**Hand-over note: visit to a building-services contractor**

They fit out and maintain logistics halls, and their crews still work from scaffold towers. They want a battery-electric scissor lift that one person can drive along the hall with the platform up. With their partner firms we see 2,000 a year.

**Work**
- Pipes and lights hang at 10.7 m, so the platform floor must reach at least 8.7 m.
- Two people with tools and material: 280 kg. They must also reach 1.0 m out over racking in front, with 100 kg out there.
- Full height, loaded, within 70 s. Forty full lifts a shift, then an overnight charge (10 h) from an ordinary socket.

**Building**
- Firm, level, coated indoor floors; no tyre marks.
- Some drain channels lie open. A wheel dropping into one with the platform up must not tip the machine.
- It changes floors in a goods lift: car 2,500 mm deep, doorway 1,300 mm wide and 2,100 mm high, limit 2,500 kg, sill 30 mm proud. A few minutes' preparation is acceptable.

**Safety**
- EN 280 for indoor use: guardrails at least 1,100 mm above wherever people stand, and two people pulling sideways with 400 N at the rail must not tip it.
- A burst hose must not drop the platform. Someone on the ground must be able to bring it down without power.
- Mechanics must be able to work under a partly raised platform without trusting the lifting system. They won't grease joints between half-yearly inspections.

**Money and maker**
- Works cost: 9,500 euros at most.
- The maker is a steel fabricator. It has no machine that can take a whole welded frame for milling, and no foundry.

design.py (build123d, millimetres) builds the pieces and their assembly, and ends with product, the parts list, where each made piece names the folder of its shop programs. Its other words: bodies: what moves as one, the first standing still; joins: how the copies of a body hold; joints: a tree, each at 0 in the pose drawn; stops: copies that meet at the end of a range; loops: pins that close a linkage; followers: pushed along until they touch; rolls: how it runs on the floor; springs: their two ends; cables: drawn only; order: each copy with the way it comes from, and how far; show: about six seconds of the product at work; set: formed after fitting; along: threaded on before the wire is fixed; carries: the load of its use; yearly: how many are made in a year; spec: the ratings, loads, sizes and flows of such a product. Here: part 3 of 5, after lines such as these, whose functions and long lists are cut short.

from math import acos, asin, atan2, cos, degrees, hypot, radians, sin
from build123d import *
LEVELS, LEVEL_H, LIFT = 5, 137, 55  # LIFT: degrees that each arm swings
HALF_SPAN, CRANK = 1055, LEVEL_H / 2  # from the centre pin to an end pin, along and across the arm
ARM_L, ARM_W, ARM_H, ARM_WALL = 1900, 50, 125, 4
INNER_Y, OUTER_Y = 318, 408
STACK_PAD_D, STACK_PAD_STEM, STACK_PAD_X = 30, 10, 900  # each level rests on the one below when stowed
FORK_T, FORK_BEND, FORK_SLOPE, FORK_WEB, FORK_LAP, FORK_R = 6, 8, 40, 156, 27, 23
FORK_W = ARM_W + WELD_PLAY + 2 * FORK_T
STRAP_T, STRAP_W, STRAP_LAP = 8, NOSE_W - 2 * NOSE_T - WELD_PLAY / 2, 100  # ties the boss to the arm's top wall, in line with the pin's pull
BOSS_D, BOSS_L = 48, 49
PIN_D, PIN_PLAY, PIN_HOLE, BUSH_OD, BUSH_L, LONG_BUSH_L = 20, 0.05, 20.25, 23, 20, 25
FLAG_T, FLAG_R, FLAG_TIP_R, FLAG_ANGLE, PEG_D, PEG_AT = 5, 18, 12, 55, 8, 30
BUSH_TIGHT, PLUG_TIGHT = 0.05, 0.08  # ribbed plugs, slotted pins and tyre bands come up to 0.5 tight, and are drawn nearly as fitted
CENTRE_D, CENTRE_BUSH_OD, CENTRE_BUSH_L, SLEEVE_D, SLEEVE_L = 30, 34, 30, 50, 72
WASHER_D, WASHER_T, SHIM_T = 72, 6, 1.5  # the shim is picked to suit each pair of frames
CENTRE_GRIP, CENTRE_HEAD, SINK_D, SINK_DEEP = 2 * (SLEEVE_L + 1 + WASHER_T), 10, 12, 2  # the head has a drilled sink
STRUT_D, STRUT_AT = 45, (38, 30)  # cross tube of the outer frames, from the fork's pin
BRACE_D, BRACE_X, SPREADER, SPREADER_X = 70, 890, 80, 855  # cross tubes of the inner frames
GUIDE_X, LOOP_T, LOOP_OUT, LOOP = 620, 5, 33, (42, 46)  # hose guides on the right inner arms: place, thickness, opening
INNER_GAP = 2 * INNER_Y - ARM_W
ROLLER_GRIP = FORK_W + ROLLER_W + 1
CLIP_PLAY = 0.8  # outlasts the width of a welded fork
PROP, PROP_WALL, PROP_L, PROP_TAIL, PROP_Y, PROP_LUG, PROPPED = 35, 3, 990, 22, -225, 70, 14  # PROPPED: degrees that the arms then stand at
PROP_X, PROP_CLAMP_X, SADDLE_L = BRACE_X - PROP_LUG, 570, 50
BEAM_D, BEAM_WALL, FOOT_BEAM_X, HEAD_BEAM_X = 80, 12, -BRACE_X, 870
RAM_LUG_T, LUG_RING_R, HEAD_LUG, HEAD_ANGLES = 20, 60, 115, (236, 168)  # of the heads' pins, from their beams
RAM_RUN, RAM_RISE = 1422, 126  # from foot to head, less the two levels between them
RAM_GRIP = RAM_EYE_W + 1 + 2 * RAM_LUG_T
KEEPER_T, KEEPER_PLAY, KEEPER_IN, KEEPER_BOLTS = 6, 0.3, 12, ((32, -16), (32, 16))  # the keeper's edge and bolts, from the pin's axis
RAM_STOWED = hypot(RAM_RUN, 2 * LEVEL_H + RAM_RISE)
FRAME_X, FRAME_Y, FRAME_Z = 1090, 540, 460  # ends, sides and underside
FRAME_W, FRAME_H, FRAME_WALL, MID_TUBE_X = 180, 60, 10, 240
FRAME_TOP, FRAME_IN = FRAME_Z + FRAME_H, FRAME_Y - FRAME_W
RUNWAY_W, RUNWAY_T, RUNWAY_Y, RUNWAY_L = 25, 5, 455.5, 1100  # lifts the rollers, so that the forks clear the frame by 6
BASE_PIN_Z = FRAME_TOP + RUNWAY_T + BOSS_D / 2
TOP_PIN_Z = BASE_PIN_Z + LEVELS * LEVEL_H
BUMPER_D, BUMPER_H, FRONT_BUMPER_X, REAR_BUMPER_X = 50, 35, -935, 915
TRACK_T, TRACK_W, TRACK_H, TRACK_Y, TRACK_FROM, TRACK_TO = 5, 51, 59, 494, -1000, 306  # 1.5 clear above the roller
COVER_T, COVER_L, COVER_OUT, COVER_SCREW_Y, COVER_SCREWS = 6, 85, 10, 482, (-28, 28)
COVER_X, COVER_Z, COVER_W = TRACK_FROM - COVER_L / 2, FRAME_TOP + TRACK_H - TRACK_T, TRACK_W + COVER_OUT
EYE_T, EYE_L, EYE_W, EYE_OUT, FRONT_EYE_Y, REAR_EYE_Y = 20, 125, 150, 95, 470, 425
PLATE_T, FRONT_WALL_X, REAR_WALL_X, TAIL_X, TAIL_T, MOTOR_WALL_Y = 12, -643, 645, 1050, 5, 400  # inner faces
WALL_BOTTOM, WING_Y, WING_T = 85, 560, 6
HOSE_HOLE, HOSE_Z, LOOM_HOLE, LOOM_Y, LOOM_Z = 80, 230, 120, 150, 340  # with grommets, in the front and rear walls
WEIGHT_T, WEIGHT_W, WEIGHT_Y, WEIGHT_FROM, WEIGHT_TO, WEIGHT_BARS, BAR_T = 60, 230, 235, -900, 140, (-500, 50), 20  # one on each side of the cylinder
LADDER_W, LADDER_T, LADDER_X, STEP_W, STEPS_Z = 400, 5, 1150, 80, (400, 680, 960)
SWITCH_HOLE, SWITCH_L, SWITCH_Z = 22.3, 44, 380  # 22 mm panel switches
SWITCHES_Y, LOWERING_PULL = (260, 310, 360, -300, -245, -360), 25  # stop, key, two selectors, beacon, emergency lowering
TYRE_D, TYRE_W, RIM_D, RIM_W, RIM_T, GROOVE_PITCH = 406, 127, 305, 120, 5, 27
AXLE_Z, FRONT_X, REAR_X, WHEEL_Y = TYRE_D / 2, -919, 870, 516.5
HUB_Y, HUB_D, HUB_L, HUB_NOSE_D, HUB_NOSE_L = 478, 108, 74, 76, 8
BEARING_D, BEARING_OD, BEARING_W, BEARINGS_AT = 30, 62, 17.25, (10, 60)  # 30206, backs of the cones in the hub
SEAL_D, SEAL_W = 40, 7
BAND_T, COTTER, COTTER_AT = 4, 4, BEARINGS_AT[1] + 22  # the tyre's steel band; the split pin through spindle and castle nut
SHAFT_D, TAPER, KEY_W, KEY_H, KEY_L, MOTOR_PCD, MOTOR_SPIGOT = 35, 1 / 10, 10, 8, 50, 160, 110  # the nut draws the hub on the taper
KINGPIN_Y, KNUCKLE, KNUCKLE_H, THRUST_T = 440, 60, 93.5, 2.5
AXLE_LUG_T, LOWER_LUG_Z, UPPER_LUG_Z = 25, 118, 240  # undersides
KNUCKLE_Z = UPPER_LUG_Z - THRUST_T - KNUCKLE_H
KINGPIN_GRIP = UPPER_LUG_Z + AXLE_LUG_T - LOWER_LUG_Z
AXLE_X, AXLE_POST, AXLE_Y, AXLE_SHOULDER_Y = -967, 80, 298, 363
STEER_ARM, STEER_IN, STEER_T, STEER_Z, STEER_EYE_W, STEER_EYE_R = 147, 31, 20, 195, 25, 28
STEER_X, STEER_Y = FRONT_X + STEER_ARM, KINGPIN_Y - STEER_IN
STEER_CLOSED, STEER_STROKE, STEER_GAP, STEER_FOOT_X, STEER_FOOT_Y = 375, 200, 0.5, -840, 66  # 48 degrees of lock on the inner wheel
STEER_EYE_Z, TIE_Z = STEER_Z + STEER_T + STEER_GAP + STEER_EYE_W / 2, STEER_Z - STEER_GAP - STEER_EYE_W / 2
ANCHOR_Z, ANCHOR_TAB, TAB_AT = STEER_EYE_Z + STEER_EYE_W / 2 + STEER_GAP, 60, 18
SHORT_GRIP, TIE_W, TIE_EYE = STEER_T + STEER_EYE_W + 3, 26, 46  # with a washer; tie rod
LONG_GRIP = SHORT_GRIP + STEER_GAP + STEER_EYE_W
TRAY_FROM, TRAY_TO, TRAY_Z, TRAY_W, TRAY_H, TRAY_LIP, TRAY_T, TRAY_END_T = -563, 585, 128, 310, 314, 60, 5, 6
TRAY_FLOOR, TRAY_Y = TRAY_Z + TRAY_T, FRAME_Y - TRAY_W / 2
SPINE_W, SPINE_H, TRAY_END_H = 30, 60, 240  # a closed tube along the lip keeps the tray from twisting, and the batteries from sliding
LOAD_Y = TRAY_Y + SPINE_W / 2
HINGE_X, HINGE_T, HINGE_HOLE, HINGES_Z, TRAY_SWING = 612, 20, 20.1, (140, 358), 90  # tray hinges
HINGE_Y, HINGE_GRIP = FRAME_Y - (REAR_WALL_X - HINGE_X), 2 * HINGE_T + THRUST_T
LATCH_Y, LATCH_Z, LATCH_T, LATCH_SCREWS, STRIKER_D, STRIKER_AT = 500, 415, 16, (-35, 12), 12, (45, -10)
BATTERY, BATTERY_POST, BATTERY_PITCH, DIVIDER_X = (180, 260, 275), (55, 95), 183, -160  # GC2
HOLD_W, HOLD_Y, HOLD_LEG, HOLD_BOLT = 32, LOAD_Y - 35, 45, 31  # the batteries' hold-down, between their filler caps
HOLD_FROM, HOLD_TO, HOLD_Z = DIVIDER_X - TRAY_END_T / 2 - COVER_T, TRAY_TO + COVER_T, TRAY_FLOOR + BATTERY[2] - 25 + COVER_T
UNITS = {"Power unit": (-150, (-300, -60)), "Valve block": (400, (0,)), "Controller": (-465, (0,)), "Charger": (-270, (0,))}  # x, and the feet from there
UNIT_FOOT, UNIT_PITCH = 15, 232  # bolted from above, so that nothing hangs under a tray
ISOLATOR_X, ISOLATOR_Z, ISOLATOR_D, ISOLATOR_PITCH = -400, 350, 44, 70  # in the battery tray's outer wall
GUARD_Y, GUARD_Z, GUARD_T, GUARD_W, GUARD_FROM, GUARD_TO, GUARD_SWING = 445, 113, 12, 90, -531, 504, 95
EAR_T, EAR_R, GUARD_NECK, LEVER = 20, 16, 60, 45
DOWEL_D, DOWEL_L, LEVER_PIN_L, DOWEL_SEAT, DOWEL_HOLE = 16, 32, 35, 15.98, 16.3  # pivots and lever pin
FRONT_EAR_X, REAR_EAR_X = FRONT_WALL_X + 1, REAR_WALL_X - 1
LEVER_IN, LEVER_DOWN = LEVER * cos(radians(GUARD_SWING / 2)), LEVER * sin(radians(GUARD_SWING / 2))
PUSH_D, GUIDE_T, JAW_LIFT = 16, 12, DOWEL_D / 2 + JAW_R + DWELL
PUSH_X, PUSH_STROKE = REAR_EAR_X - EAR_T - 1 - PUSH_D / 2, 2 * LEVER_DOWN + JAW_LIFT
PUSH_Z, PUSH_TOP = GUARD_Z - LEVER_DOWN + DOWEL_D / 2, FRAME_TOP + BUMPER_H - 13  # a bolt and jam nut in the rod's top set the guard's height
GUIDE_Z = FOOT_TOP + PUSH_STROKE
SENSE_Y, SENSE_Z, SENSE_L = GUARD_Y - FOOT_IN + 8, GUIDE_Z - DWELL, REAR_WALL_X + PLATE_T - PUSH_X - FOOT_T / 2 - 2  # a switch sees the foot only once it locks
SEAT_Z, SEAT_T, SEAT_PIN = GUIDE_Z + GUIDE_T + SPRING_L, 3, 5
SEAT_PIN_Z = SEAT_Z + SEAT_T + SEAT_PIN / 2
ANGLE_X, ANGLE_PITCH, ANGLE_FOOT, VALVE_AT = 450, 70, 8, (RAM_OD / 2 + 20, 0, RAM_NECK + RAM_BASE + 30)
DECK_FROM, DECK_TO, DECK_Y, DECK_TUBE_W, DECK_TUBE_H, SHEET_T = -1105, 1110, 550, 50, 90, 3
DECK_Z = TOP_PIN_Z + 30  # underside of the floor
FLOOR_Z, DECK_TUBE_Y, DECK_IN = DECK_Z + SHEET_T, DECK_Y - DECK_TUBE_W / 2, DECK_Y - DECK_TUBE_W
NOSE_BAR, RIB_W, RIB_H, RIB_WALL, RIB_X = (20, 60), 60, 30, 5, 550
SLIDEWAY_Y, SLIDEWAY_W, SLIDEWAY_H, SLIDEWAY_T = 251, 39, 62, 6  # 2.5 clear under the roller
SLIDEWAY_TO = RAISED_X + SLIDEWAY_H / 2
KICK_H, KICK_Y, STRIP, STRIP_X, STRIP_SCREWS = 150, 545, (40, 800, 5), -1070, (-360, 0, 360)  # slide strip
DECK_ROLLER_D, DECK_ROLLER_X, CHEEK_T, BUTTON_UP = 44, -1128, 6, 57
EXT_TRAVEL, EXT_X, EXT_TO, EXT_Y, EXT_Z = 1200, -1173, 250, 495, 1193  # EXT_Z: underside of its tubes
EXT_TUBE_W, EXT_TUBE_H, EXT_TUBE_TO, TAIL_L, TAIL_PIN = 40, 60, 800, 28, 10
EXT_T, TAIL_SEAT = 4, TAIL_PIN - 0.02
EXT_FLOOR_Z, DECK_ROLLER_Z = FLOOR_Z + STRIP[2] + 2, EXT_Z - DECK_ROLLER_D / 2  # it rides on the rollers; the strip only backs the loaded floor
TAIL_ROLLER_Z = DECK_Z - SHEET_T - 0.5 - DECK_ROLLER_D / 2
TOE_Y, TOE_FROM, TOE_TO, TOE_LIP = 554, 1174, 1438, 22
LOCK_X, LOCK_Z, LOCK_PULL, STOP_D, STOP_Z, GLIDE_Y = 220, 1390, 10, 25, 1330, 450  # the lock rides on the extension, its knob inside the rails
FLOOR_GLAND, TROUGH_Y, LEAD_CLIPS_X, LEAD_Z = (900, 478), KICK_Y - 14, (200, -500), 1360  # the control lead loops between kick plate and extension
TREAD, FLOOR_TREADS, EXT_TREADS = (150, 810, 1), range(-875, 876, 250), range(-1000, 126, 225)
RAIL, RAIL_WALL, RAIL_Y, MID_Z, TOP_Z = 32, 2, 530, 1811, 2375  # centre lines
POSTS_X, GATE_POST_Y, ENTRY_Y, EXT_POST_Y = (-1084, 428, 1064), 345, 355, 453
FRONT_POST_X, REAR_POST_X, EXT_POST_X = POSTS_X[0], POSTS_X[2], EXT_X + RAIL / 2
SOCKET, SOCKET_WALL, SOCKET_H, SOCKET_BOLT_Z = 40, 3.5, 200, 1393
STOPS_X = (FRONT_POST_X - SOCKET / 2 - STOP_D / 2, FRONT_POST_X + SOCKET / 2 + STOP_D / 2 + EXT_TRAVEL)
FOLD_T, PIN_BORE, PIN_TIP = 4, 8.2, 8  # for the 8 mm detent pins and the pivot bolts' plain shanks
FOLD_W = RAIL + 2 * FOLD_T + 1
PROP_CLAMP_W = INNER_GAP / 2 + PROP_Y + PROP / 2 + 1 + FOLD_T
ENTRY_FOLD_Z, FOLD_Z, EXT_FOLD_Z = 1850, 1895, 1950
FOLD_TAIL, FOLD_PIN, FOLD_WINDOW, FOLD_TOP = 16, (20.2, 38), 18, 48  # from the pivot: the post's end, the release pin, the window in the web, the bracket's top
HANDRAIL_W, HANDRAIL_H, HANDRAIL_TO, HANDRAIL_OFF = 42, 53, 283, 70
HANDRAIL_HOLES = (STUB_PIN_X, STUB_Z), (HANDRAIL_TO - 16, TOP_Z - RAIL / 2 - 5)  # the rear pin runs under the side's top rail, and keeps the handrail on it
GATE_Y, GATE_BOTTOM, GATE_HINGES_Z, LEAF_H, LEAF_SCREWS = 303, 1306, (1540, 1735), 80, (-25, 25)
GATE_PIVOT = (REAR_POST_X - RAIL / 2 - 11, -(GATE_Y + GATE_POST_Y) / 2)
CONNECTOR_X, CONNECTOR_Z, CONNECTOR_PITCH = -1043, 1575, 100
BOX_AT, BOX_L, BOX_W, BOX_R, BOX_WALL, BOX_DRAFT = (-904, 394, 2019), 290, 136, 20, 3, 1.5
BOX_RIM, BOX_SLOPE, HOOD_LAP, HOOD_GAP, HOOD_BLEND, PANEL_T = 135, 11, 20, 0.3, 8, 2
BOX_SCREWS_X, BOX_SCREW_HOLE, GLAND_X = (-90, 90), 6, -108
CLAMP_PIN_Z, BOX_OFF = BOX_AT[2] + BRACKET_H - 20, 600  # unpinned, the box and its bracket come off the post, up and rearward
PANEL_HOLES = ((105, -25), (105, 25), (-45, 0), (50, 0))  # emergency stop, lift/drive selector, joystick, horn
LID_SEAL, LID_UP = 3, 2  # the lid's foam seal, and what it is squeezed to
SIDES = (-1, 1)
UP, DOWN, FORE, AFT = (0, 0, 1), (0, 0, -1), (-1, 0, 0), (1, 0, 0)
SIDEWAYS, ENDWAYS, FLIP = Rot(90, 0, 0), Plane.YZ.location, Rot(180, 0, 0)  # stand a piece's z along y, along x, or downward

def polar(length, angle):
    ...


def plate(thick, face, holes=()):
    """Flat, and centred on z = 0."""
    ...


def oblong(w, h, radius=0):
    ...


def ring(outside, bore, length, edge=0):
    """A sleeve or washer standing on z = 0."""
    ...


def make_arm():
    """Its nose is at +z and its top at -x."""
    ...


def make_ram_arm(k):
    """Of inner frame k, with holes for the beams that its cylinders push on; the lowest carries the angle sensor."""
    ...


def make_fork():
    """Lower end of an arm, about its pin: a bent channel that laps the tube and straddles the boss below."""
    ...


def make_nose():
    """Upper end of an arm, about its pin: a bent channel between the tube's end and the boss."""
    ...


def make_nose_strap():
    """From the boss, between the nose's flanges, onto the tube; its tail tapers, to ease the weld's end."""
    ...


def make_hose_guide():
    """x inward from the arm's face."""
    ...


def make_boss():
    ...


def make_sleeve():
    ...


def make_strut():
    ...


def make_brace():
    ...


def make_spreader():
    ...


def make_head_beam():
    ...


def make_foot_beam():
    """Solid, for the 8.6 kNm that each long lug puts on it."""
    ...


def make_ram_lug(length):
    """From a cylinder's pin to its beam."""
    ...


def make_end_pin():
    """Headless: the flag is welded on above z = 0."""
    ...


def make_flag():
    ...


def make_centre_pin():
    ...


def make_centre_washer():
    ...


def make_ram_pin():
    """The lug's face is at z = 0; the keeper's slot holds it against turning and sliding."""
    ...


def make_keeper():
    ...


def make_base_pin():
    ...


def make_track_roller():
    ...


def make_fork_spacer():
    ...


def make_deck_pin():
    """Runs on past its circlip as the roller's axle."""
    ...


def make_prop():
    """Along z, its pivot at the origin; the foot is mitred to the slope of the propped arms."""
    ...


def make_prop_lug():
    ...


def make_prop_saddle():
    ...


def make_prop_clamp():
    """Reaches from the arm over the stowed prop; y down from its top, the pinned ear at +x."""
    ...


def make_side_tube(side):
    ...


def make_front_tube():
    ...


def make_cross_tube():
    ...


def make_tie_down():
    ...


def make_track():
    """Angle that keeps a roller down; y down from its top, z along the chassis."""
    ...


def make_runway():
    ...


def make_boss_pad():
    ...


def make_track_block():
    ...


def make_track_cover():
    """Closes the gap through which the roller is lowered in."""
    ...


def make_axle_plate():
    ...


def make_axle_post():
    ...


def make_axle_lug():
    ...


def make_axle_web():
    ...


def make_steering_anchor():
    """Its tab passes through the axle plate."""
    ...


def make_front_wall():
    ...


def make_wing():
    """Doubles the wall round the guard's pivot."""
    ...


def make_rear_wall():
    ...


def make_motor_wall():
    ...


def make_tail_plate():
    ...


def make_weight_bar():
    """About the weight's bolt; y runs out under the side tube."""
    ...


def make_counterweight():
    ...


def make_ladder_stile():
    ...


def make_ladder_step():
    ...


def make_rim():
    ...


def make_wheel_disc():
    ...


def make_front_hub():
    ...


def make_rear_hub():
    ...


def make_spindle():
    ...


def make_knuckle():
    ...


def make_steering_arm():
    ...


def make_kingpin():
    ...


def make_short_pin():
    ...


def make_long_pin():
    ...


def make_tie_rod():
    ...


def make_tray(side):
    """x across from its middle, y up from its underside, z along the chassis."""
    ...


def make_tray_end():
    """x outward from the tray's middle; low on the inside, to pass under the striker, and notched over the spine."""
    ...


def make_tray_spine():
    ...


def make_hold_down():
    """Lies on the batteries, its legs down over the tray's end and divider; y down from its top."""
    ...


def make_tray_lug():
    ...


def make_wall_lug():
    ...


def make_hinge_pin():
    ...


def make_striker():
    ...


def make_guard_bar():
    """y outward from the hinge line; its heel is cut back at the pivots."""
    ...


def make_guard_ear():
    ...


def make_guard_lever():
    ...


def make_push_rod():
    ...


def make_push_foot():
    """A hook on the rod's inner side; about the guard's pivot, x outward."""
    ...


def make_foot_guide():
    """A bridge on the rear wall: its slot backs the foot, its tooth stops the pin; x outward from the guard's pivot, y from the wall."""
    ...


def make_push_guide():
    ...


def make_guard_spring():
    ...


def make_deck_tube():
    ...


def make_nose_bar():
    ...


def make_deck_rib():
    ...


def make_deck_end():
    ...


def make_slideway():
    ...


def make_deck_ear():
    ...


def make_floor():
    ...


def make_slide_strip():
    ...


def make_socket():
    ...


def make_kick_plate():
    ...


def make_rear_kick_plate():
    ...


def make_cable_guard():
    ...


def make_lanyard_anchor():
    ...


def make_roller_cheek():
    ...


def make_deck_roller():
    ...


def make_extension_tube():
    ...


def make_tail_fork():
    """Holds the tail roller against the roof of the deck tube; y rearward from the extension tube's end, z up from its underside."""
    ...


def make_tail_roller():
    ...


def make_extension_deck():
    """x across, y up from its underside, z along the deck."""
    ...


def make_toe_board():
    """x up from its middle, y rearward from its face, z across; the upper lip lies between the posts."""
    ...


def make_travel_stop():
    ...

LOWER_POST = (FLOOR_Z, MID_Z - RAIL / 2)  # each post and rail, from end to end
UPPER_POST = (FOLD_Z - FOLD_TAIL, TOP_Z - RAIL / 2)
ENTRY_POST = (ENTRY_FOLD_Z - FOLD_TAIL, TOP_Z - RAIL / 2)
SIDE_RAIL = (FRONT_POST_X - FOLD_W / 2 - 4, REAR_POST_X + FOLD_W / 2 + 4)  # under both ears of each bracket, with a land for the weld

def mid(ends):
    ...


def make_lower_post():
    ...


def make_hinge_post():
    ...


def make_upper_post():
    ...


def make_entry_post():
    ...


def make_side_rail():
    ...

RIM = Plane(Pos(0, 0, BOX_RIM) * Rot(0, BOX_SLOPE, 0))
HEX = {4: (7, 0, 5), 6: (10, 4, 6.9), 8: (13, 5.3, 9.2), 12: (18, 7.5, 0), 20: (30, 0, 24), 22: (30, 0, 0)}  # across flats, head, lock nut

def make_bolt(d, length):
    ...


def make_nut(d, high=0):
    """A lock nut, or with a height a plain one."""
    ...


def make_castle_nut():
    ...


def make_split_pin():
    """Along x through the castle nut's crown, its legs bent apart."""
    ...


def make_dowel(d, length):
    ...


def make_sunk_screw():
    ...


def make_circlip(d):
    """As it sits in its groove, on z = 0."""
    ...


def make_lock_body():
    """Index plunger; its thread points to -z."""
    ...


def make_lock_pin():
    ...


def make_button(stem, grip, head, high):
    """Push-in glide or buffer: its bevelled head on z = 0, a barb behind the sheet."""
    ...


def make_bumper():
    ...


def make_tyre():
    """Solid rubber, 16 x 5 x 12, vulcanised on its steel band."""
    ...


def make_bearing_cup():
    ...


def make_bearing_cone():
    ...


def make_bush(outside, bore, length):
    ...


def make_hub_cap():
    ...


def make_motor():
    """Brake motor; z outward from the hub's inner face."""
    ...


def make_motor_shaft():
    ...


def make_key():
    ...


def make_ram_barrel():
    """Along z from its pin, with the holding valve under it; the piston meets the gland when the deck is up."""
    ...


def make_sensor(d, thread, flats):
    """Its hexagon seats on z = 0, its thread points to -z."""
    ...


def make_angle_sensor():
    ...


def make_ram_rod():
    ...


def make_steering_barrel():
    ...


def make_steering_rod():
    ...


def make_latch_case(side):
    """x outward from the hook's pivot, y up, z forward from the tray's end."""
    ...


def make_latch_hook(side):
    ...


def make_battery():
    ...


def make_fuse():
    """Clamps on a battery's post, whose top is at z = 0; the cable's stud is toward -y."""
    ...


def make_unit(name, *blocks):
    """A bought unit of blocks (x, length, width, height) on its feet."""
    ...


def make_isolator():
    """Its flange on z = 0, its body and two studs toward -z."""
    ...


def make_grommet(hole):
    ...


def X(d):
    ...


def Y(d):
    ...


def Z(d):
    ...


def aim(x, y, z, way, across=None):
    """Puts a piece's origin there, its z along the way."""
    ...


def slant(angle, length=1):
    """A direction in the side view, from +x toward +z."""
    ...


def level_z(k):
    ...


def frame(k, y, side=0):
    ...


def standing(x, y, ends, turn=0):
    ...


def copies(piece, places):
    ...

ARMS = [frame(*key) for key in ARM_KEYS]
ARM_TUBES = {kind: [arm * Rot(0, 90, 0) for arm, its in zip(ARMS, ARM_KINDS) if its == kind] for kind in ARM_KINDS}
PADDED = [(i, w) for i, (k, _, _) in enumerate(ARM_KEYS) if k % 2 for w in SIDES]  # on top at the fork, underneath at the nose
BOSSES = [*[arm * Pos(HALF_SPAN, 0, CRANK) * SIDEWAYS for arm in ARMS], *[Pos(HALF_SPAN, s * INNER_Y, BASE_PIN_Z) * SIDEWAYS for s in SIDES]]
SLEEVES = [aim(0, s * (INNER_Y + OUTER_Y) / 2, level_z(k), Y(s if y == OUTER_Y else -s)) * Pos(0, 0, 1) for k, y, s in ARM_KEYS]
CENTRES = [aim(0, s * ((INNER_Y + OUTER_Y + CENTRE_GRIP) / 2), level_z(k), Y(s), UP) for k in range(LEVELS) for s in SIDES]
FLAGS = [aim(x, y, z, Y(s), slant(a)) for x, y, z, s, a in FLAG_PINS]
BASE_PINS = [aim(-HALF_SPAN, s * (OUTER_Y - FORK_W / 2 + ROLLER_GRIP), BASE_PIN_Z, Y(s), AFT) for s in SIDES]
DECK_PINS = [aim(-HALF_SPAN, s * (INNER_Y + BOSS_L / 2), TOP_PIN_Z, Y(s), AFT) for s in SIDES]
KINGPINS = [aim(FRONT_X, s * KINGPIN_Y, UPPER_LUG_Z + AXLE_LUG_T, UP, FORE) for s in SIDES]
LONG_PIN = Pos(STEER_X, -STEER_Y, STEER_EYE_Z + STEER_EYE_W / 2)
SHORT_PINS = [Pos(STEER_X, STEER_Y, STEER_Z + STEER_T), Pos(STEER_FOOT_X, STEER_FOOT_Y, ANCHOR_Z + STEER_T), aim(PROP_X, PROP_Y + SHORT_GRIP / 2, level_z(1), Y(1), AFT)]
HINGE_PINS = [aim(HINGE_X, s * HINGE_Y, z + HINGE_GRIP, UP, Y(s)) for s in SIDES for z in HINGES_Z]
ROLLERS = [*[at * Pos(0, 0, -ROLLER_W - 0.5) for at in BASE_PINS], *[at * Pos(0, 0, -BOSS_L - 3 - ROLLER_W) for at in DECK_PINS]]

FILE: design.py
CLIPPED = [(f"{name}-{k}", at * Pos(0, 0, -grip - CLIP_PLAY)) for name, pins, grip in (
    ("End pin", FLAGS, FORK_W), ("Base pin", BASE_PINS, ROLLER_GRIP), ("Deck pin", DECK_PINS, BOSS_L), ("Kingpin", KINGPINS, KINGPIN_GRIP),
    ("Long pin", [LONG_PIN], LONG_GRIP), ("Short pin", SHORT_PINS, SHORT_GRIP), ("Hinge pin", HINGE_PINS, HINGE_GRIP)) for k, at in enumerate(pins, 1)]
RAM_WAY = Vector(RAM_RUN, 0, 2 * LEVEL_H + RAM_RISE).normalized()
BEAMS = [Vector(x, 0, level_z(k)) for x, k in ((FOOT_BEAM_X, 0), (FOOT_BEAM_X, 2), (HEAD_BEAM_X, 2), (HEAD_BEAM_X, 4))]  # two feet, two heads

RAM_HEADS = [beam + slant(angle, HEAD_LUG) for beam, angle in zip(BEAMS[2:], HEAD_ANGLES)]
RAM_FEET = [head - RAM_WAY * RAM_STOWED for head in RAM_HEADS]
RAMS = [aim(*foot, RAM_WAY, Vector(0, 1, 0).cross(RAM_WAY)) for foot in RAM_FEET]
RAM_PINS = [aim(at.X, -RAM_GRIP / 2, at.Z, Y(-1), beam - at) for at, beam in zip(RAM_FEET + RAM_HEADS, BEAMS)]  # x toward the beam
RAM_LUGS = [[at * Pos(0, 0, -z) for z in (RAM_LUG_T / 2, RAM_GRIP - RAM_LUG_T / 2)] for at in RAM_PINS]
LONG_LUG, FOOT_LUG = ((beam - foot).length for beam, foot in zip(BEAMS, RAM_FEET))
FRONT_HUBS, REAR_HUBS = ([aim(x, s * HUB_Y, AXLE_Z, Y(s), UP) for s in SIDES] for x in (FRONT_X, REAR_X))
HUBS = FRONT_HUBS + REAR_HUBS
RIMS = [hub * Pos(0, 0, WHEEL_Y - HUB_Y - RIM_W / 2) for hub in HUBS]
BEARINGS = [hub * place for hub in FRONT_HUBS for place in (Pos(0, 0, BEARINGS_AT[0]), Pos(0, 0, BEARINGS_AT[1]) * Rot(180, 0, 0))]
TIE_EYES = [Pos(STEER_X, s * STEER_Y, TIE_Z - STEER_EYE_W / 2) for s in SIDES]

STEER_WAY = Vector(STEER_X - STEER_FOOT_X, -STEER_Y - STEER_FOOT_Y).normalized()
STEER_RAM = aim(STEER_FOOT_X, STEER_FOOT_Y, STEER_EYE_Z, STEER_WAY, Vector(UP).cross(STEER_WAY))
LATCHES = [aim(TRAY_FROM, s * LATCH_Y, LATCH_Z, FORE, Y(-1)) for s in SIDES]
UNIT_AT = {name: Pos(x, LOAD_Y * (-1 if k < 2 else 1), TRAY_FLOOR) for k, (name, (x, _)) in enumerate(UNITS.items())}
UNIT_BOLTS = [UNIT_AT[name] * Pos(x, s * UNIT_PITCH / 2, UNIT_FOOT) for name, (_, feet) in UNITS.items() for x in feet for s in SIDES]
ISOLATOR = aim(ISOLATOR_X, FRAME_Y, ISOLATOR_Z, Y(1), AFT)
ANGLE_SENSOR = aim(ANGLE_X, INNER_GAP / 2, level_z(0), Y(-1), AFT)
PRESSURE_SENSORS = [at * Pos(VALVE_AT) * aim(0, 30, 0, Y(1)) for at in RAMS]
GUARD_SWITCHES = [aim(REAR_WALL_X + PLATE_T, s * SENSE_Y, SENSE_Z, AFT) for s in SIDES]
LEAD_CLIPS = [aim(x, EXT_Y - EXT_T, LEAD_Z + 15, Y(-1), UP) for x in LEAD_CLIPS_X]
BATTERIES_X = [DIVIDER_X + TRAY_END_T / 2 + (k + 0.5) * BATTERY_PITCH + 2 for k in range(4)]
FOLDS = [  # the brackets of the side posts, the entry bar's posts and the front posts
    *[Pos(x, s * RAIL_Y, FOLD_Z) * Rot(0, 0, 90 + 90 * s) for s in SIDES for x in POSTS_X],
    *[Pos(REAR_POST_X, s * ENTRY_Y, ENTRY_FOLD_Z) * Rot(0, 0, 90) for s in SIDES],
    *[Pos(EXT_POST_X, s * EXT_POST_Y, EXT_FOLD_Z) * Rot(0, 0, -90) for s in SIDES]]
FOLD_WAYS = [*[X(w) for s in SIDES for w in (-1, 1, 1)], *[Y(w * s) for w in SIDES for s in SIDES]]  # where the bolts and pins come from
CLAMP = Pos(EXT_POST_X, EXT_POST_Y, CLAMP_PIN_Z) * Rot(0, 0, 90)
RELEASE_PINS = [aim(*at.position, way, UP) * Pos(0, 0, FOLD_W / 2) for at, way in zip([*[fold * Pos(0, *FOLD_PIN) for fold in FOLDS], CLAMP], [*FOLD_WAYS, Y(-1)])]
RELEASE_PINS.append(aim(PROP_CLAMP_X, PROP_CLAMP_W - INNER_GAP / 2, level_z(1), Y(1), UP))
HANDRAIL_PINS = [aim(x, s * (RAIL_Y - HANDRAIL_W / 2), z, Y(-s), UP) for x, z in HANDRAIL_HOLES for s in SIDES]
SOCKETS = [*[(x, s * RAIL_Y, way) for s in SIDES for x, way in ((FRONT_POST_X, AFT), (REAR_POST_X, Y(s)))], *[(REAR_POST_X, s * GATE_POST_Y, AFT) for s in SIDES]]
THROUGH_BOLTS = [  # the middle of each bolted stack with z toward the head, and its thickness
    *[(aim(x, y, SOCKET_BOLT_Z, way), SOCKET) for x, y, way in SOCKETS],
    *[(aim(*fold.position, way), FOLD_W) for fold, way in zip(FOLDS, FOLD_WAYS)]]
BOX = Pos(BOX_AT)
PANEL = BOX * RIM.location * Pos(0, 0, LID_UP)
SWITCHES = [*[aim(TAIL_X + TAIL_T, y, SWITCH_Z, AFT, Y(1)) for y in SWITCHES_Y], *[PANEL * Pos(x, y, PANEL_T) for x, y in PANEL_HOLES]]
GATE_HINGES = [Pos(*GATE_PIVOT, z) for z in GATE_HINGES_Z]
GATE_LATCH = aim(REAR_POST_X + RAIL / 2, GATE_Y, GATE_HINGES_Z[1], AFT, Y(1))
FUSE = Pos(BATTERIES_X[3] + BATTERY_POST[0], LOAD_Y + BATTERY_POST[1], TRAY_FLOOR + BATTERY[2])
LOCK = aim(LOCK_X, EXT_T - EXT_Y, LOCK_Z, Y(1), UP)
CONNECTOR = Pos(CONNECTOR_X, EXT_Y - EXT_T - SHEET_T, CONNECTOR_Z) * SIDEWAYS
GLANDS = [(BOX * Pos(GLAND_X, 0, 0) * FLIP, BOX_WALL), (Pos(*FLOOR_GLAND, FLOOR_Z), SHEET_T)]

if __name__ == "__main__":
    assembly = Compound(children=[
        *copies(make_arm(), ARM_TUBES["Arm"]),  # Arm
        *copies(make_ram_arm(0), ARM_TUBES["Base arm"]),  # Base arm
        *copies(make_ram_arm(2), ARM_TUBES["Middle arm"]),  # Middle arm
        *copies(make_ram_arm(4), ARM_TUBES["Top arm"]),  # Top arm
        *copies(make_button(STACK_PAD_STEM, ARM_WALL, STACK_PAD_D, LEVEL_H - ARM_H), [ARMS[i] * aim(w * STACK_PAD_X, 0, -w * ARM_H / 2, Z(-w)) for i, w in PADDED]),  # Stack pad
        *copies(make_fork(), [arm * Pos(-HALF_SPAN, 0, -CRANK) for arm in ARMS]),  # Fork
        *copies(make_nose(), [arm * Pos(HALF_SPAN, 0, CRANK) for arm in ARMS]),  # Nose
        *copies(make_nose_strap(), [arm * Pos(HALF_SPAN, 0, (ARM_H + STRAP_T) / 2) for arm in ARMS]),  # Nose strap
        *copies(make_hose_guide(), [aim(s * GUIDE_X, INNER_GAP / 2, level_z(k), AFT, Y(-1)) for k in range(LEVELS) for s in SIDES]),  # Hose guide
        *copies(make_boss(), [boss * Pos(0, 0, -BOSS_L / 2) for boss in BOSSES]),  # Boss
        *copies(make_bush(BUSH_OD, PIN_D, BUSH_L), [boss * Pos(0, 0, z) for boss in BOSSES for z in (BOSS_L / 2 - 1 - BUSH_L, 1 - BOSS_L / 2)]),  # End bush
        *copies(make_sleeve(), SLEEVES),  # Sleeve
        *copies(make_bush(CENTRE_BUSH_OD, CENTRE_D, CENTRE_BUSH_L), [at * Pos(0, 0, z) for at in SLEEVES for z in (1, SLEEVE_L - 1 - CENTRE_BUSH_L)]),  # Centre bush
        *copies(make_strut(), [frame(k, OUTER_Y) * Pos(STRUT_AT[0] - HALF_SPAN, 0, STRUT_AT[1] - CRANK) * SIDEWAYS for k in range(LEVELS)]),  # Strut
        *copies(make_brace(), [frame(k, INNER_Y) * Pos(BRACE_X, 0, 0) * SIDEWAYS * FLIP for k in (1, 3, 4)]),  # Brace
        *copies(make_spreader(), [frame(k, INNER_Y) * Pos(-SPREADER_X if k else -PROP_X, 0, 0) * SIDEWAYS * FLIP for k in (0, 1, 3)]),  # Spreader
        *copies(make_foot_beam(), [Pos(at) * SIDEWAYS for at in BEAMS[:2]]),  # Foot beam
        *copies(make_head_beam(), [Pos(at) * SIDEWAYS for at in BEAMS[2:]]),  # Head beam
        *copies(make_ram_lug(LONG_LUG), RAM_LUGS[0]),  # Long lug
        *copies(make_ram_lug(FOOT_LUG), RAM_LUGS[1]),  # Foot lug
        *copies(make_ram_lug(HEAD_LUG), RAM_LUGS[2] + RAM_LUGS[3]),  # Head lug
        *copies(make_end_pin(), FLAGS),  # End pin
        *copies(make_flag(), [at * Pos(0, 0, FLAG_T / 2) for at in FLAGS]),  # Flag
        *copies(ring(PEG_D + PLUG_TIGHT, 5, 12), [at * Pos(PEG_AT, 0, -6) for at in FLAGS]),  # Peg
        *copies(make_circlip(PIN_D), [at * FLIP for _, at in CLIPPED]),  # Circlip
        *copies(make_centre_pin(), CENTRES),  # Centre pin
        *copies(make_centre_washer(), [at * Pos(0, 0, -z) for at in CENTRES for z in (WASHER_T, CENTRE_GRIP)]),  # Centre washer
        *copies(ring(SLEEVE_D, CENTRE_D + 0.5, SHIM_T), [at * Pos(0, 0, -(CENTRE_GRIP + SHIM_T) / 2) for at in CENTRES]),  # Centre shim
        *copies(make_circlip(CENTRE_D), [at * Pos(0, 0, -CENTRE_GRIP - CLIP_PLAY) * FLIP for at in CENTRES]),  # Centre circlip
        *copies(make_ram_barrel(), RAMS),  # Lift barrel
        *copies(make_ram_rod(), RAMS),  # Lift rod
        *copies(make_ram_pin(), RAM_PINS),  # Ram pin
        *copies(make_keeper(), [at * Pos(0, 0, KEEPER_T / 2) for at in RAM_PINS]),  # Keeper
        *copies(make_base_pin(), BASE_PINS),  # Base pin
        *copies(make_track_roller(), ROLLERS),  # Track roller
        *copies(make_bush(BUSH_OD, PIN_D, LONG_BUSH_L), [*ROLLERS, *[Pos(FRONT_X, s * KINGPIN_Y, KNUCKLE_Z + z) for s in SIDES for z in (0, KNUCKLE_H - LONG_BUSH_L)], *TIE_EYES]),  # Long bush
        *copies(make_fork_spacer(), [Pos(-HALF_SPAN, s * OUTER_Y, BASE_PIN_Z) * SIDEWAYS for s in SIDES]),  # Fork spacer
        *copies(make_deck_pin(), DECK_PINS),  # Deck pin
        aim(PROP_X, PROP_Y, level_z(1), AFT, DOWN) * make_prop(),  # Prop-1
        aim(PROP_X - PROP_L, PROP_Y, level_z(1), Y(1), slant(-90 - PROPPED)) * make_prop_saddle(),  # Prop saddle-1
        *copies(make_prop_lug(), [Pos(PROP_X, PROP_Y + s * (SHORT_GRIP - FORK_T) / 2, level_z(1)) * SIDEWAYS for s in SIDES]),  # Prop lug
        aim(PROP_CLAMP_X, (PROP_CLAMP_W - INNER_GAP) / 2, level_z(1) + PROP / 2 + FOLD_T, FORE, Y(1)) * make_prop_clamp(),  # Prop clamp-1
        *copies(make_sensor(14, 12, 22), PRESSURE_SENSORS),  # Pressure sensor
        ANGLE_SENSOR * make_angle_sensor(),  # Angle sensor-1

        Pos(0, FRAME_W / 2 - FRAME_Y, FRAME_Z + FRAME_H / 2) * ENDWAYS * make_side_tube(-1),  # Left side tube-1
        Pos(0, FRAME_Y - FRAME_W / 2, FRAME_Z + FRAME_H / 2) * ENDWAYS * make_side_tube(1),  # Right side tube-1
        Pos(FRAME_W / 2 - FRAME_X, 0, FRAME_Z + FRAME_H / 2) * SIDEWAYS * make_front_tube(),  # Front tube-1
        *copies(make_cross_tube(), [Pos(x, 0, FRAME_Z + FRAME_H / 2) * SIDEWAYS * FLIP for x in (MID_TUBE_X, FRAME_X - FRAME_W / 2)]),  # Cross tube
        *copies(make_tie_down(), [Pos(w * (FRAME_X + EYE_OUT - EYE_L), s * y, FRAME_Z - EYE_T / 2) * Rot(0, 0, -90 * w)
                                  for w, y in ((-1, FRONT_EYE_Y), (1, REAR_EYE_Y)) for s in SIDES]),  # Tie-down
        *copies(make_track(), [aim((TRACK_FROM + TRACK_TO) / 2, s * (TRACK_Y - TRACK_W / 2), FRAME_TOP + TRACK_H, X(s), Y(-s)) for s in SIDES]),  # Track
        *copies(make_runway(), [Pos(RUNWAY_L / 2 + 5 - FRAME_X, s * RUNWAY_Y, FRAME_TOP + RUNWAY_T / 2) * ENDWAYS for s in SIDES]),  # Runway
        *copies(make_boss_pad(), [Pos(HALF_SPAN, s * INNER_Y, FRAME_TOP + RUNWAY_T / 2) * SIDEWAYS for s in SIDES]),  # Boss pad
        *copies(make_track_block(), [standing(COVER_X, s * COVER_SCREW_Y, (FRAME_TOP, COVER_Z)) for s in SIDES]),  # Track block

        *copies(make_track_cover(), [aim(COVER_X, s * (TRACK_Y + COVER_OUT - COVER_W / 2), COVER_Z + COVER_T, X(s), Y(-s)) for s in SIDES]),  # Track cover

        *copies(make_bumper(), [Pos(x, s * y, FRAME_TOP) for x, y in ((FRONT_BUMPER_X, INNER_Y), (REAR_BUMPER_X, OUTER_Y)) for s in SIDES]),  # Bumper
        Pos(AXLE_X - PLATE_T / 2, 0, 0) * ENDWAYS * make_axle_plate(),  # Axle plate-1
        *copies(make_axle_post(), [standing(AXLE_X + AXLE_POST / 2, s * (AXLE_Y - AXLE_POST / 2), (LOWER_LUG_Z, FRAME_Z)) for s in SIDES]),  # Axle post
        *copies(make_axle_lug(), [aim(FRONT_X, s * KINGPIN_Y, z + AXLE_LUG_T / 2, Z(s), AFT) for s in SIDES for z in (LOWER_LUG_Z, UPPER_LUG_Z)]),  # Axle lug
        *copies(make_axle_web(), [Pos(0, s * (AXLE_Y - 2 * PLATE_T), 0) * SIDEWAYS for s in SIDES]),  # Axle web
        Pos(STEER_FOOT_X, STEER_FOOT_Y, ANCHOR_Z + STEER_T / 2) * make_steering_anchor(),  # Steering anchor-1
        Pos(FRONT_WALL_X - PLATE_T / 2, 0, 0) * ENDWAYS * make_front_wall(),  # Front wall-1
        *copies(make_wing(), [aim(FRONT_WALL_X - PLATE_T - WING_T / 2, 0, 0, X(s), Y(s)) for s in SIDES]),  # Wing
        Pos(REAR_WALL_X + PLATE_T / 2, 0, 0) * ENDWAYS * make_rear_wall(),  # Rear wall-1
        Pos(FRONT_WALL_X - PLATE_T / 2, 0, HOSE_Z) * ENDWAYS * make_grommet(HOSE_HOLE),  # Front grommet-1
        *copies(make_grommet(LOOM_HOLE), [Pos(REAR_WALL_X + PLATE_T / 2, s * LOOM_Y, LOOM_Z) * ENDWAYS for s in SIDES]),  # Rear grommet
        *copies(make_motor_wall(), [Pos(0, s * (MOTOR_WALL_Y + PLATE_T / 2), 0) * SIDEWAYS for s in SIDES]),  # Motor wall
        Pos(TAIL_X + TAIL_T / 2, 0, 0) * ENDWAYS * make_tail_plate(),  # Tail plate-1
        *copies(make_weight_bar(), [Pos(x, s * WEIGHT_Y, FRAME_Z - BAR_T / 2) * Rot(0, 0, 90 - 90 * s) for s in SIDES for x in WEIGHT_BARS]),  # Weight bar
        *copies(make_counterweight(), [Pos(0, s * WEIGHT_Y, FRAME_Z + WEIGHT_T / 2) for s in SIDES]),  # Counterweight
        *copies(make_bolt(12, 80), [Pos(x, s * WEIGHT_Y, FRAME_Z + WEIGHT_T) for x in WEIGHT_BARS for s in SIDES]),  # Weight bolt
        *copies(make_ladder_stile(), [Pos(0, s * LADDER_W / 2, 0) * SIDEWAYS for s in SIDES]),  # Ladder stile
        *copies(make_ladder_step(), [Pos(LADDER_X, 0, z) * SIDEWAYS * FLIP for z in STEPS_Z]),  # Ladder step

        *copies(make_tyre(), [hub * Pos(0, 0, WHEEL_Y - HUB_Y) for hub in HUBS]),  # Tyre
        *copies(ring(RIM_D + 2 * BAND_T, RIM_D - PLUG_TIGHT, RIM_W), RIMS),  # Tyre band
        *copies(make_rim(), RIMS),  # Rim
        *copies(make_wheel_disc(), HUBS),  # Wheel disc
        *copies(make_front_hub(), FRONT_HUBS),  # Front hub
        *copies(make_rear_hub(), REAR_HUBS),  # Rear hub
        *copies(make_bearing_cup(), BEARINGS),  # Bearing cup
        *copies(make_bearing_cone(), BEARINGS),  # Bearing cone
        *copies(ring(37, 21, 3), [*[hub * Pos(0, 0, BEARINGS_AT[1]) for hub in HUBS],
                                  *[at * Pos(0, 0, -grip - STEER_GAP) for at, grip in ((LONG_PIN, LONG_GRIP), (SHORT_PINS[0], SHORT_GRIP), (SHORT_PINS[1], SHORT_GRIP))]]),  # Washer
        *copies(make_nut(20), [hub * Pos(0, 0, BEARINGS_AT[1] + 3) for hub in REAR_HUBS]),  # Wheel nut
        *copies(make_castle_nut(), [hub * Pos(0, 0, BEARINGS_AT[1] + 3) for hub in FRONT_HUBS]),  # Castle nut
        *copies(make_split_pin(), [hub * Pos(0, 0, COTTER_AT) for hub in FRONT_HUBS]),  # Split pin
        *copies(ring(BEARING_OD + 0.25, SEAL_D, SEAL_W), FRONT_HUBS),  # Hub seal
        *copies(make_hub_cap(), [hub * Pos(0, 0, HUB_L) for hub in FRONT_HUBS]),  # Hub cap
        *copies(make_motor(), REAR_HUBS),  # Wheel motor
        *copies(make_motor_shaft(), REAR_HUBS),  # Motor shaft
        *copies(make_key(), REAR_HUBS),  # Key
        *copies(make_bolt(12, 35), [hub * Pos(*polar(MOTOR_PCD / 2, a), MOTOR_WALL_Y + PLATE_T - HUB_Y) for hub in REAR_HUBS for a in range(45, 360, 90)]),  # Motor bolt
        *copies(make_spindle(), FRONT_HUBS),  # Spindle
        *copies(make_knuckle(), [Pos(FRONT_X, s * KINGPIN_Y, KNUCKLE_Z) for s in SIDES]),  # Knuckle
        *copies(make_steering_arm(), [aim(STEER_X, s * STEER_Y, STEER_Z + STEER_T / 2, Z(s), AFT) for s in SIDES]),  # Steering arm
        *copies(make_kingpin(), KINGPINS),  # Kingpin
        *copies(ring(38, PIN_HOLE, THRUST_T), [*[Pos(FRONT_X, s * KINGPIN_Y, UPPER_LUG_Z - THRUST_T) for s in SIDES],
                                               *[Pos(HINGE_X, s * HINGE_Y, z + HINGE_T) for s in SIDES for z in HINGES_Z]]),  # Thrust washer
        Pos(STEER_X, 0, TIE_Z) * make_tie_rod(),  # Tie rod-1
        STEER_RAM * make_steering_barrel(),  # Steering barrel-1
        STEER_RAM * make_steering_rod(),  # Steering rod-1
        LONG_PIN * make_long_pin(),  # Long pin-1
        *copies(make_short_pin(), SHORT_PINS),  # Short pin

        Pos(0, -TRAY_Y, TRAY_Z) * ENDWAYS * make_tray(-1),  # Hydraulic tray-1
        Pos(0, TRAY_Y, TRAY_Z) * ENDWAYS * make_tray(1),  # Battery tray-1
        *copies(make_tray_end(), [aim(x, s * TRAY_Y, TRAY_FLOOR, X(s), Y(s)) for x, s in
                                  [*[(x, s) for s in SIDES for x in (TRAY_FROM + TRAY_END_T / 2, TRAY_TO - TRAY_END_T / 2)], (DIVIDER_X, 1)]]),  # Tray end
        *copies(make_tray_spine(), [Pos((TRAY_FROM + TRAY_TO) / 2, s * (FRAME_Y - TRAY_W + TRAY_T + SPINE_W / 2), TRAY_FLOOR + SPINE_H / 2) * ENDWAYS for s in SIDES]),  # Tray spine
        *copies(make_tray_lug(), [Pos(HINGE_X, s * HINGE_Y, z + 1.5 * HINGE_T + THRUST_T) * Rot(0, 0, 180) for s in SIDES for z in HINGES_Z]),  # Tray lug
        *copies(make_wall_lug(), [Pos(HINGE_X, s * HINGE_Y, z + HINGE_T / 2) for s in SIDES for z in HINGES_Z]),  # Wall lug
        *copies(make_hinge_pin(), HINGE_PINS),  # Hinge pin
        *copies(make_striker(), [aim(FRONT_WALL_X - PLATE_T, s * (LATCH_Y - STRIKER_AT[0]), LATCH_Z + STRIKER_AT[1], AFT) for s in SIDES]),  # Striker
        LATCHES[0] * make_latch_case(-1),  # Left latch case-1
        LATCHES[0] * make_latch_hook(-1),  # Left latch hook-1
        LATCHES[1] * make_latch_case(1),  # Right latch case-1
        LATCHES[1] * make_latch_hook(1),  # Right latch hook-1
        UNIT_AT["Power unit"] * make_unit("Power unit", (0, 680, 160, 30), (-80, 140, 150, 170), (170, 360, 250, 250)),  # Power unit-1
        UNIT_AT["Valve block"] * make_unit("Valve block", (0, 150, 130, 100), (-35, 45, 200, 150), (35, 45, 200, 150)),  # Valve block-1
        UNIT_AT["Controller"] * make_unit("Controller", (0, 150, 200, 80), (40, 60, 70, 140)),  # Controller-1
        UNIT_AT["Charger"] * make_unit("Charger", (0, 180, 200, 130)),  # Charger-1
        *copies(make_battery(), [Pos(x, LOAD_Y, TRAY_FLOOR) for x in BATTERIES_X]),  # Battery
        Pos((HOLD_FROM + HOLD_TO) / 2, HOLD_Y, HOLD_Z) * SIDEWAYS * FLIP * make_hold_down(),  # Hold-down-1
        *copies(make_bolt(8, 12), [aim(x, HOLD_Y, HOLD_Z - HOLD_BOLT, way) for x, way in ((HOLD_FROM, FORE), (HOLD_TO, AFT))]),  # Hold-down bolt
        ISOLATOR * make_isolator(),  # Isolator-1
        FUSE * make_fuse(),  # Fuse-1
        *copies(make_bolt(8, 20), UNIT_BOLTS[:4]),  # Pump bolt
        *copies(make_bolt(8, 20), [*UNIT_BOLTS[4:],
                                   *[aim(TRAY_FROM + TRAY_END_T, s * (LATCH_Y + 10), LATCH_Z + z, AFT) for s in SIDES for z in LATCH_SCREWS],
                                   *[aim(x, s * (EXT_Y - EXT_T), STOP_Z, Y(-s)) for x in STOPS_X for s in SIDES],
                                   *[at * Pos(x, y, KEEPER_T) for at in RAM_PINS for x, y in KEEPER_BOLTS]]),  # Short bolt
        *copies(make_guard_bar(), [aim(0, s * GUARD_Y, GUARD_Z, Z(s), AFT) for s in SIDES]),  # Guard bar
        *copies(make_guard_ear(), [aim(FRONT_EAR_X + EAR_T / 2, s * GUARD_Y, GUARD_Z, X(s), Y(s)) for s in SIDES]),  # Guard ear
        *copies(make_guard_lever(), [aim(REAR_EAR_X - EAR_T / 2, s * GUARD_Y, GUARD_Z, X(s), Y(s)) for s in SIDES]),  # Guard lever
        *copies(make_dowel(DOWEL_D, DOWEL_L), [aim(x - w * EAR_T, s * GUARD_Y, GUARD_Z, X(w)) for s in SIDES for x, w in ((FRONT_EAR_X, -1), (REAR_EAR_X, 1))]),  # Guard pivot
        *copies(make_dowel(DOWEL_D, LEVER_PIN_L), [aim(REAR_EAR_X - 1, s * (GUARD_Y - LEVER_IN), GUARD_Z - LEVER_DOWN, FORE) for s in SIDES]),  # Lever pin
        *copies(make_push_rod(), [Pos(PUSH_X, s * OUTER_Y, PUSH_Z) for s in SIDES]),  # Push rod
        *copies(make_bolt(8, 20), [Pos(PUSH_X, s * OUTER_Y, FRAME_TOP + BUMPER_H - HEX[8][1]) for s in SIDES]),  # Tappet bolt
        *copies(make_nut(8, 4), [Pos(PUSH_X, s * OUTER_Y, PUSH_TOP) for s in SIDES]),  # Jam nut
        *copies(make_push_foot(), [aim(PUSH_X, s * GUARD_Y, GUARD_Z, X(s), Y(s)) for s in SIDES]),  # Push foot
        *copies(make_foot_guide(), [aim(REAR_WALL_X, s * GUARD_Y, GUARD_Z + LEVER_DOWN, Z(s), Y(s)) for s in SIDES]),  # Foot guide
        *copies(make_sensor(12, SENSE_L, 17), GUARD_SWITCHES),  # Guard switch
        *copies(make_push_guide(), [Pos(PUSH_X, s * OUTER_Y, GUIDE_Z + GUIDE_T / 2) for s in SIDES]),  # Push guide
        *copies(make_guard_spring(), [Pos(PUSH_X, s * OUTER_Y, GUIDE_Z + GUIDE_T) for s in SIDES]),  # Guard spring
        *copies(ring(30, 17, SEAT_T), [Pos(PUSH_X, s * OUTER_Y, SEAT_Z) for s in SIDES]),  # Spring seat
        *copies(ring(SEAT_PIN + PLUG_TIGHT, 3, 28), [Pos(PUSH_X, s * OUTER_Y + 14, SEAT_PIN_Z) * SIDEWAYS for s in SIDES]),  # Seat pin

        *copies(make_deck_tube(), [Pos((DECK_FROM + DECK_TO) / 2, s * DECK_TUBE_Y, DECK_Z - DECK_TUBE_H / 2) * ENDWAYS for s in SIDES]),  # Deck tube
        Pos(DECK_FROM + NOSE_BAR[0] / 2, 0, DECK_Z - NOSE_BAR[1] / 2) * SIDEWAYS * make_nose_bar(),  # Nose bar-1
        *copies(make_deck_rib(), [Pos(x, 0, DECK_Z - RIB_H / 2) * SIDEWAYS * FLIP for x in (SLIDEWAY_TO + RIB_W / 2, RIB_X)]),  # Deck rib
        Pos(DECK_TO + FORK_T / 2, 0, 0) * ENDWAYS * make_deck_end(),  # Deck end-1

        *copies(make_slideway(), [aim((DECK_FROM + NOSE_BAR[0] + SLIDEWAY_TO) / 2, s * SLIDEWAY_Y, DECK_Z - SLIDEWAY_H / 2, AFT, Z(-s)) for s in SIDES]),  # Slideway
        *copies(make_deck_ear(), [Pos(HALF_SPAN, s * OUTER_Y + w * (FORK_W - FORK_T) / 2, TOP_PIN_Z) * SIDEWAYS for s in SIDES for w in SIDES]),  # Deck ear
        Pos(0, 0, DECK_Z + SHEET_T / 2) * make_floor(),  # Floor-1

        *copies(plate(TREAD[2], oblong(*TREAD[:2], 12)), [Pos(x, 0, z + TREAD[2] / 2) for xs, z in ((FLOOR_TREADS, FLOOR_Z), (EXT_TREADS, EXT_FLOOR_Z + EXT_T)) for x in xs]),  # Tread
        Pos(STRIP_X, 0, FLOOR_Z) * make_slide_strip(),  # Slide strip-1
        *copies(make_sunk_screw(), [Pos(STRIP_X, y, FLOOR_Z + STRIP[2] - 0.52) for y in STRIP_SCREWS]),  # Strip screw
        *copies(make_nut(4), [Pos(STRIP_X, y, DECK_Z) * FLIP for y in STRIP_SCREWS]),  # Strip nut
        *copies(make_socket(), [standing(x, y, (FLOOR_Z, FLOOR_Z + SOCKET_H), 90 * way[0]) for x, y, way in SOCKETS]),  # Socket
        *copies(make_kick_plate(), [Pos(0, s * (KICK_Y - SHEET_T / 2), 0) * SIDEWAYS for s in SIDES]),  # Kick plate
        *copies(make_rear_kick_plate(), [Pos(REAR_POST_X + 10, s * (RAIL_Y + GATE_POST_Y) / 2, FLOOR_Z + KICK_H / 2) * ENDWAYS for s in SIDES]),  # Rear kick plate
        Pos(855, 1.5 * SHEET_T - KICK_Y, FLOOR_Z + KICK_H - 20) * SIDEWAYS * make_cable_guard(),  # Cable guard-1
        *copies(make_lanyard_anchor(), [Pos(FRONT_POST_X + SOCKET / 2, s * (KICK_Y - SHEET_T - FORK_T / 2), FLOOR_Z + KICK_H - 8) * SIDEWAYS for s in SIDES]),  # Lanyard anchor
        *copies(make_roller_cheek(), [Pos(DECK_ROLLER_X, s * DECK_TUBE_Y + w * (DECK_TUBE_W + CHEEK_T) / 2, DECK_ROLLER_Z) * SIDEWAYS for s in SIDES for w in SIDES]),  # Roller cheek
        *copies(make_deck_roller(), [Pos(DECK_ROLLER_X, s * DECK_TUBE_Y + BOSS_L / 2, DECK_ROLLER_Z) * SIDEWAYS for s in SIDES]),  # Deck roller
        *copies(make_button(8, CHEEK_T, 18, 4.5), [aim(DECK_ROLLER_X + 5, s * DECK_TUBE_Y + w * DECK_TUBE_W / 2, DECK_ROLLER_Z + BUTTON_UP, Y(-w)) for s in SIDES for w in SIDES]),  # Side glide
        *copies(make_button(8, EXT_T, 18, EXT_FLOOR_Z - FLOOR_Z), [Pos(EXT_TO - 25, s * GLIDE_Y, EXT_FLOOR_Z) * FLIP for s in SIDES]),  # Floor glide
        *copies(make_extension_tube(), [Pos((EXT_X + EXT_TUBE_TO) / 2, s * DECK_TUBE_Y, EXT_Z + EXT_TUBE_H / 2) * ENDWAYS for s in SIDES]),  # Extension tube
        *copies(make_tail_fork(), [Pos(EXT_TUBE_TO, s * DECK_TUBE_Y, EXT_Z) * Rot(0, 0, -90) for s in SIDES]),  # Tail fork
        *copies(make_tail_roller(), [aim(EXT_TUBE_TO + TAIL_L, s * DECK_TUBE_Y - EXT_TUBE_W / 2 + SHEET_T + 0.5, TAIL_ROLLER_Z, Y(1)) for s in SIDES]),  # Tail roller
        *copies(make_dowel(TAIL_PIN, EXT_TUBE_W), [aim(EXT_TUBE_TO + TAIL_L, s * DECK_TUBE_Y - EXT_TUBE_W / 2, TAIL_ROLLER_Z, Y(1)) for s in SIDES]),  # Tail pin
        Pos(0, 0, EXT_FLOOR_Z) * ENDWAYS * make_extension_deck(),  # Extension deck-1
        aim(EXT_X - SHEET_T, 0, (TOE_FROM + TOE_TO) / 2, Y(1), UP) * make_toe_board(),  # Toe board-1
        *copies(make_travel_stop(), [aim(x, s * EXT_Y, STOP_Z, Y(s)) for x in STOPS_X for s in SIDES]),  # Travel stop
        LOCK * make_lock_body(),  # Lock body-1
        LOCK * make_lock_pin(),  # Lock pin-1
        LOCK * Pos(0, 0, -EXT_T) * FLIP * make_nut(20, 10),  # Lock nut-1

        *copies(make_lower_post(), [standing(x, y, LOWER_POST, 90 * way[0]) for x, y, way in SOCKETS[:4] + SOCKETS[5:]]),  # Lower post
        standing(REAR_POST_X, -GATE_POST_Y, LOWER_POST, 90) * make_hinge_post(),  # Hinge post-1
        *copies(make_upper_post(), [fold * standing(0, 0, [z - FOLD_Z for z in UPPER_POST], 90) for fold in FOLDS[:6]]),  # Upper post
        *copies(make_entry_post(), [standing(REAR_POST_X, s * ENTRY_Y, ENTRY_POST) for s in SIDES]),  # Entry post
        *copies(make_side_rail(), [Pos(mid(SIDE_RAIL), s * RAIL_Y, z) * ENDWAYS for z in (MID_Z, TOP_Z) for s in SIDES]),  # Side rail
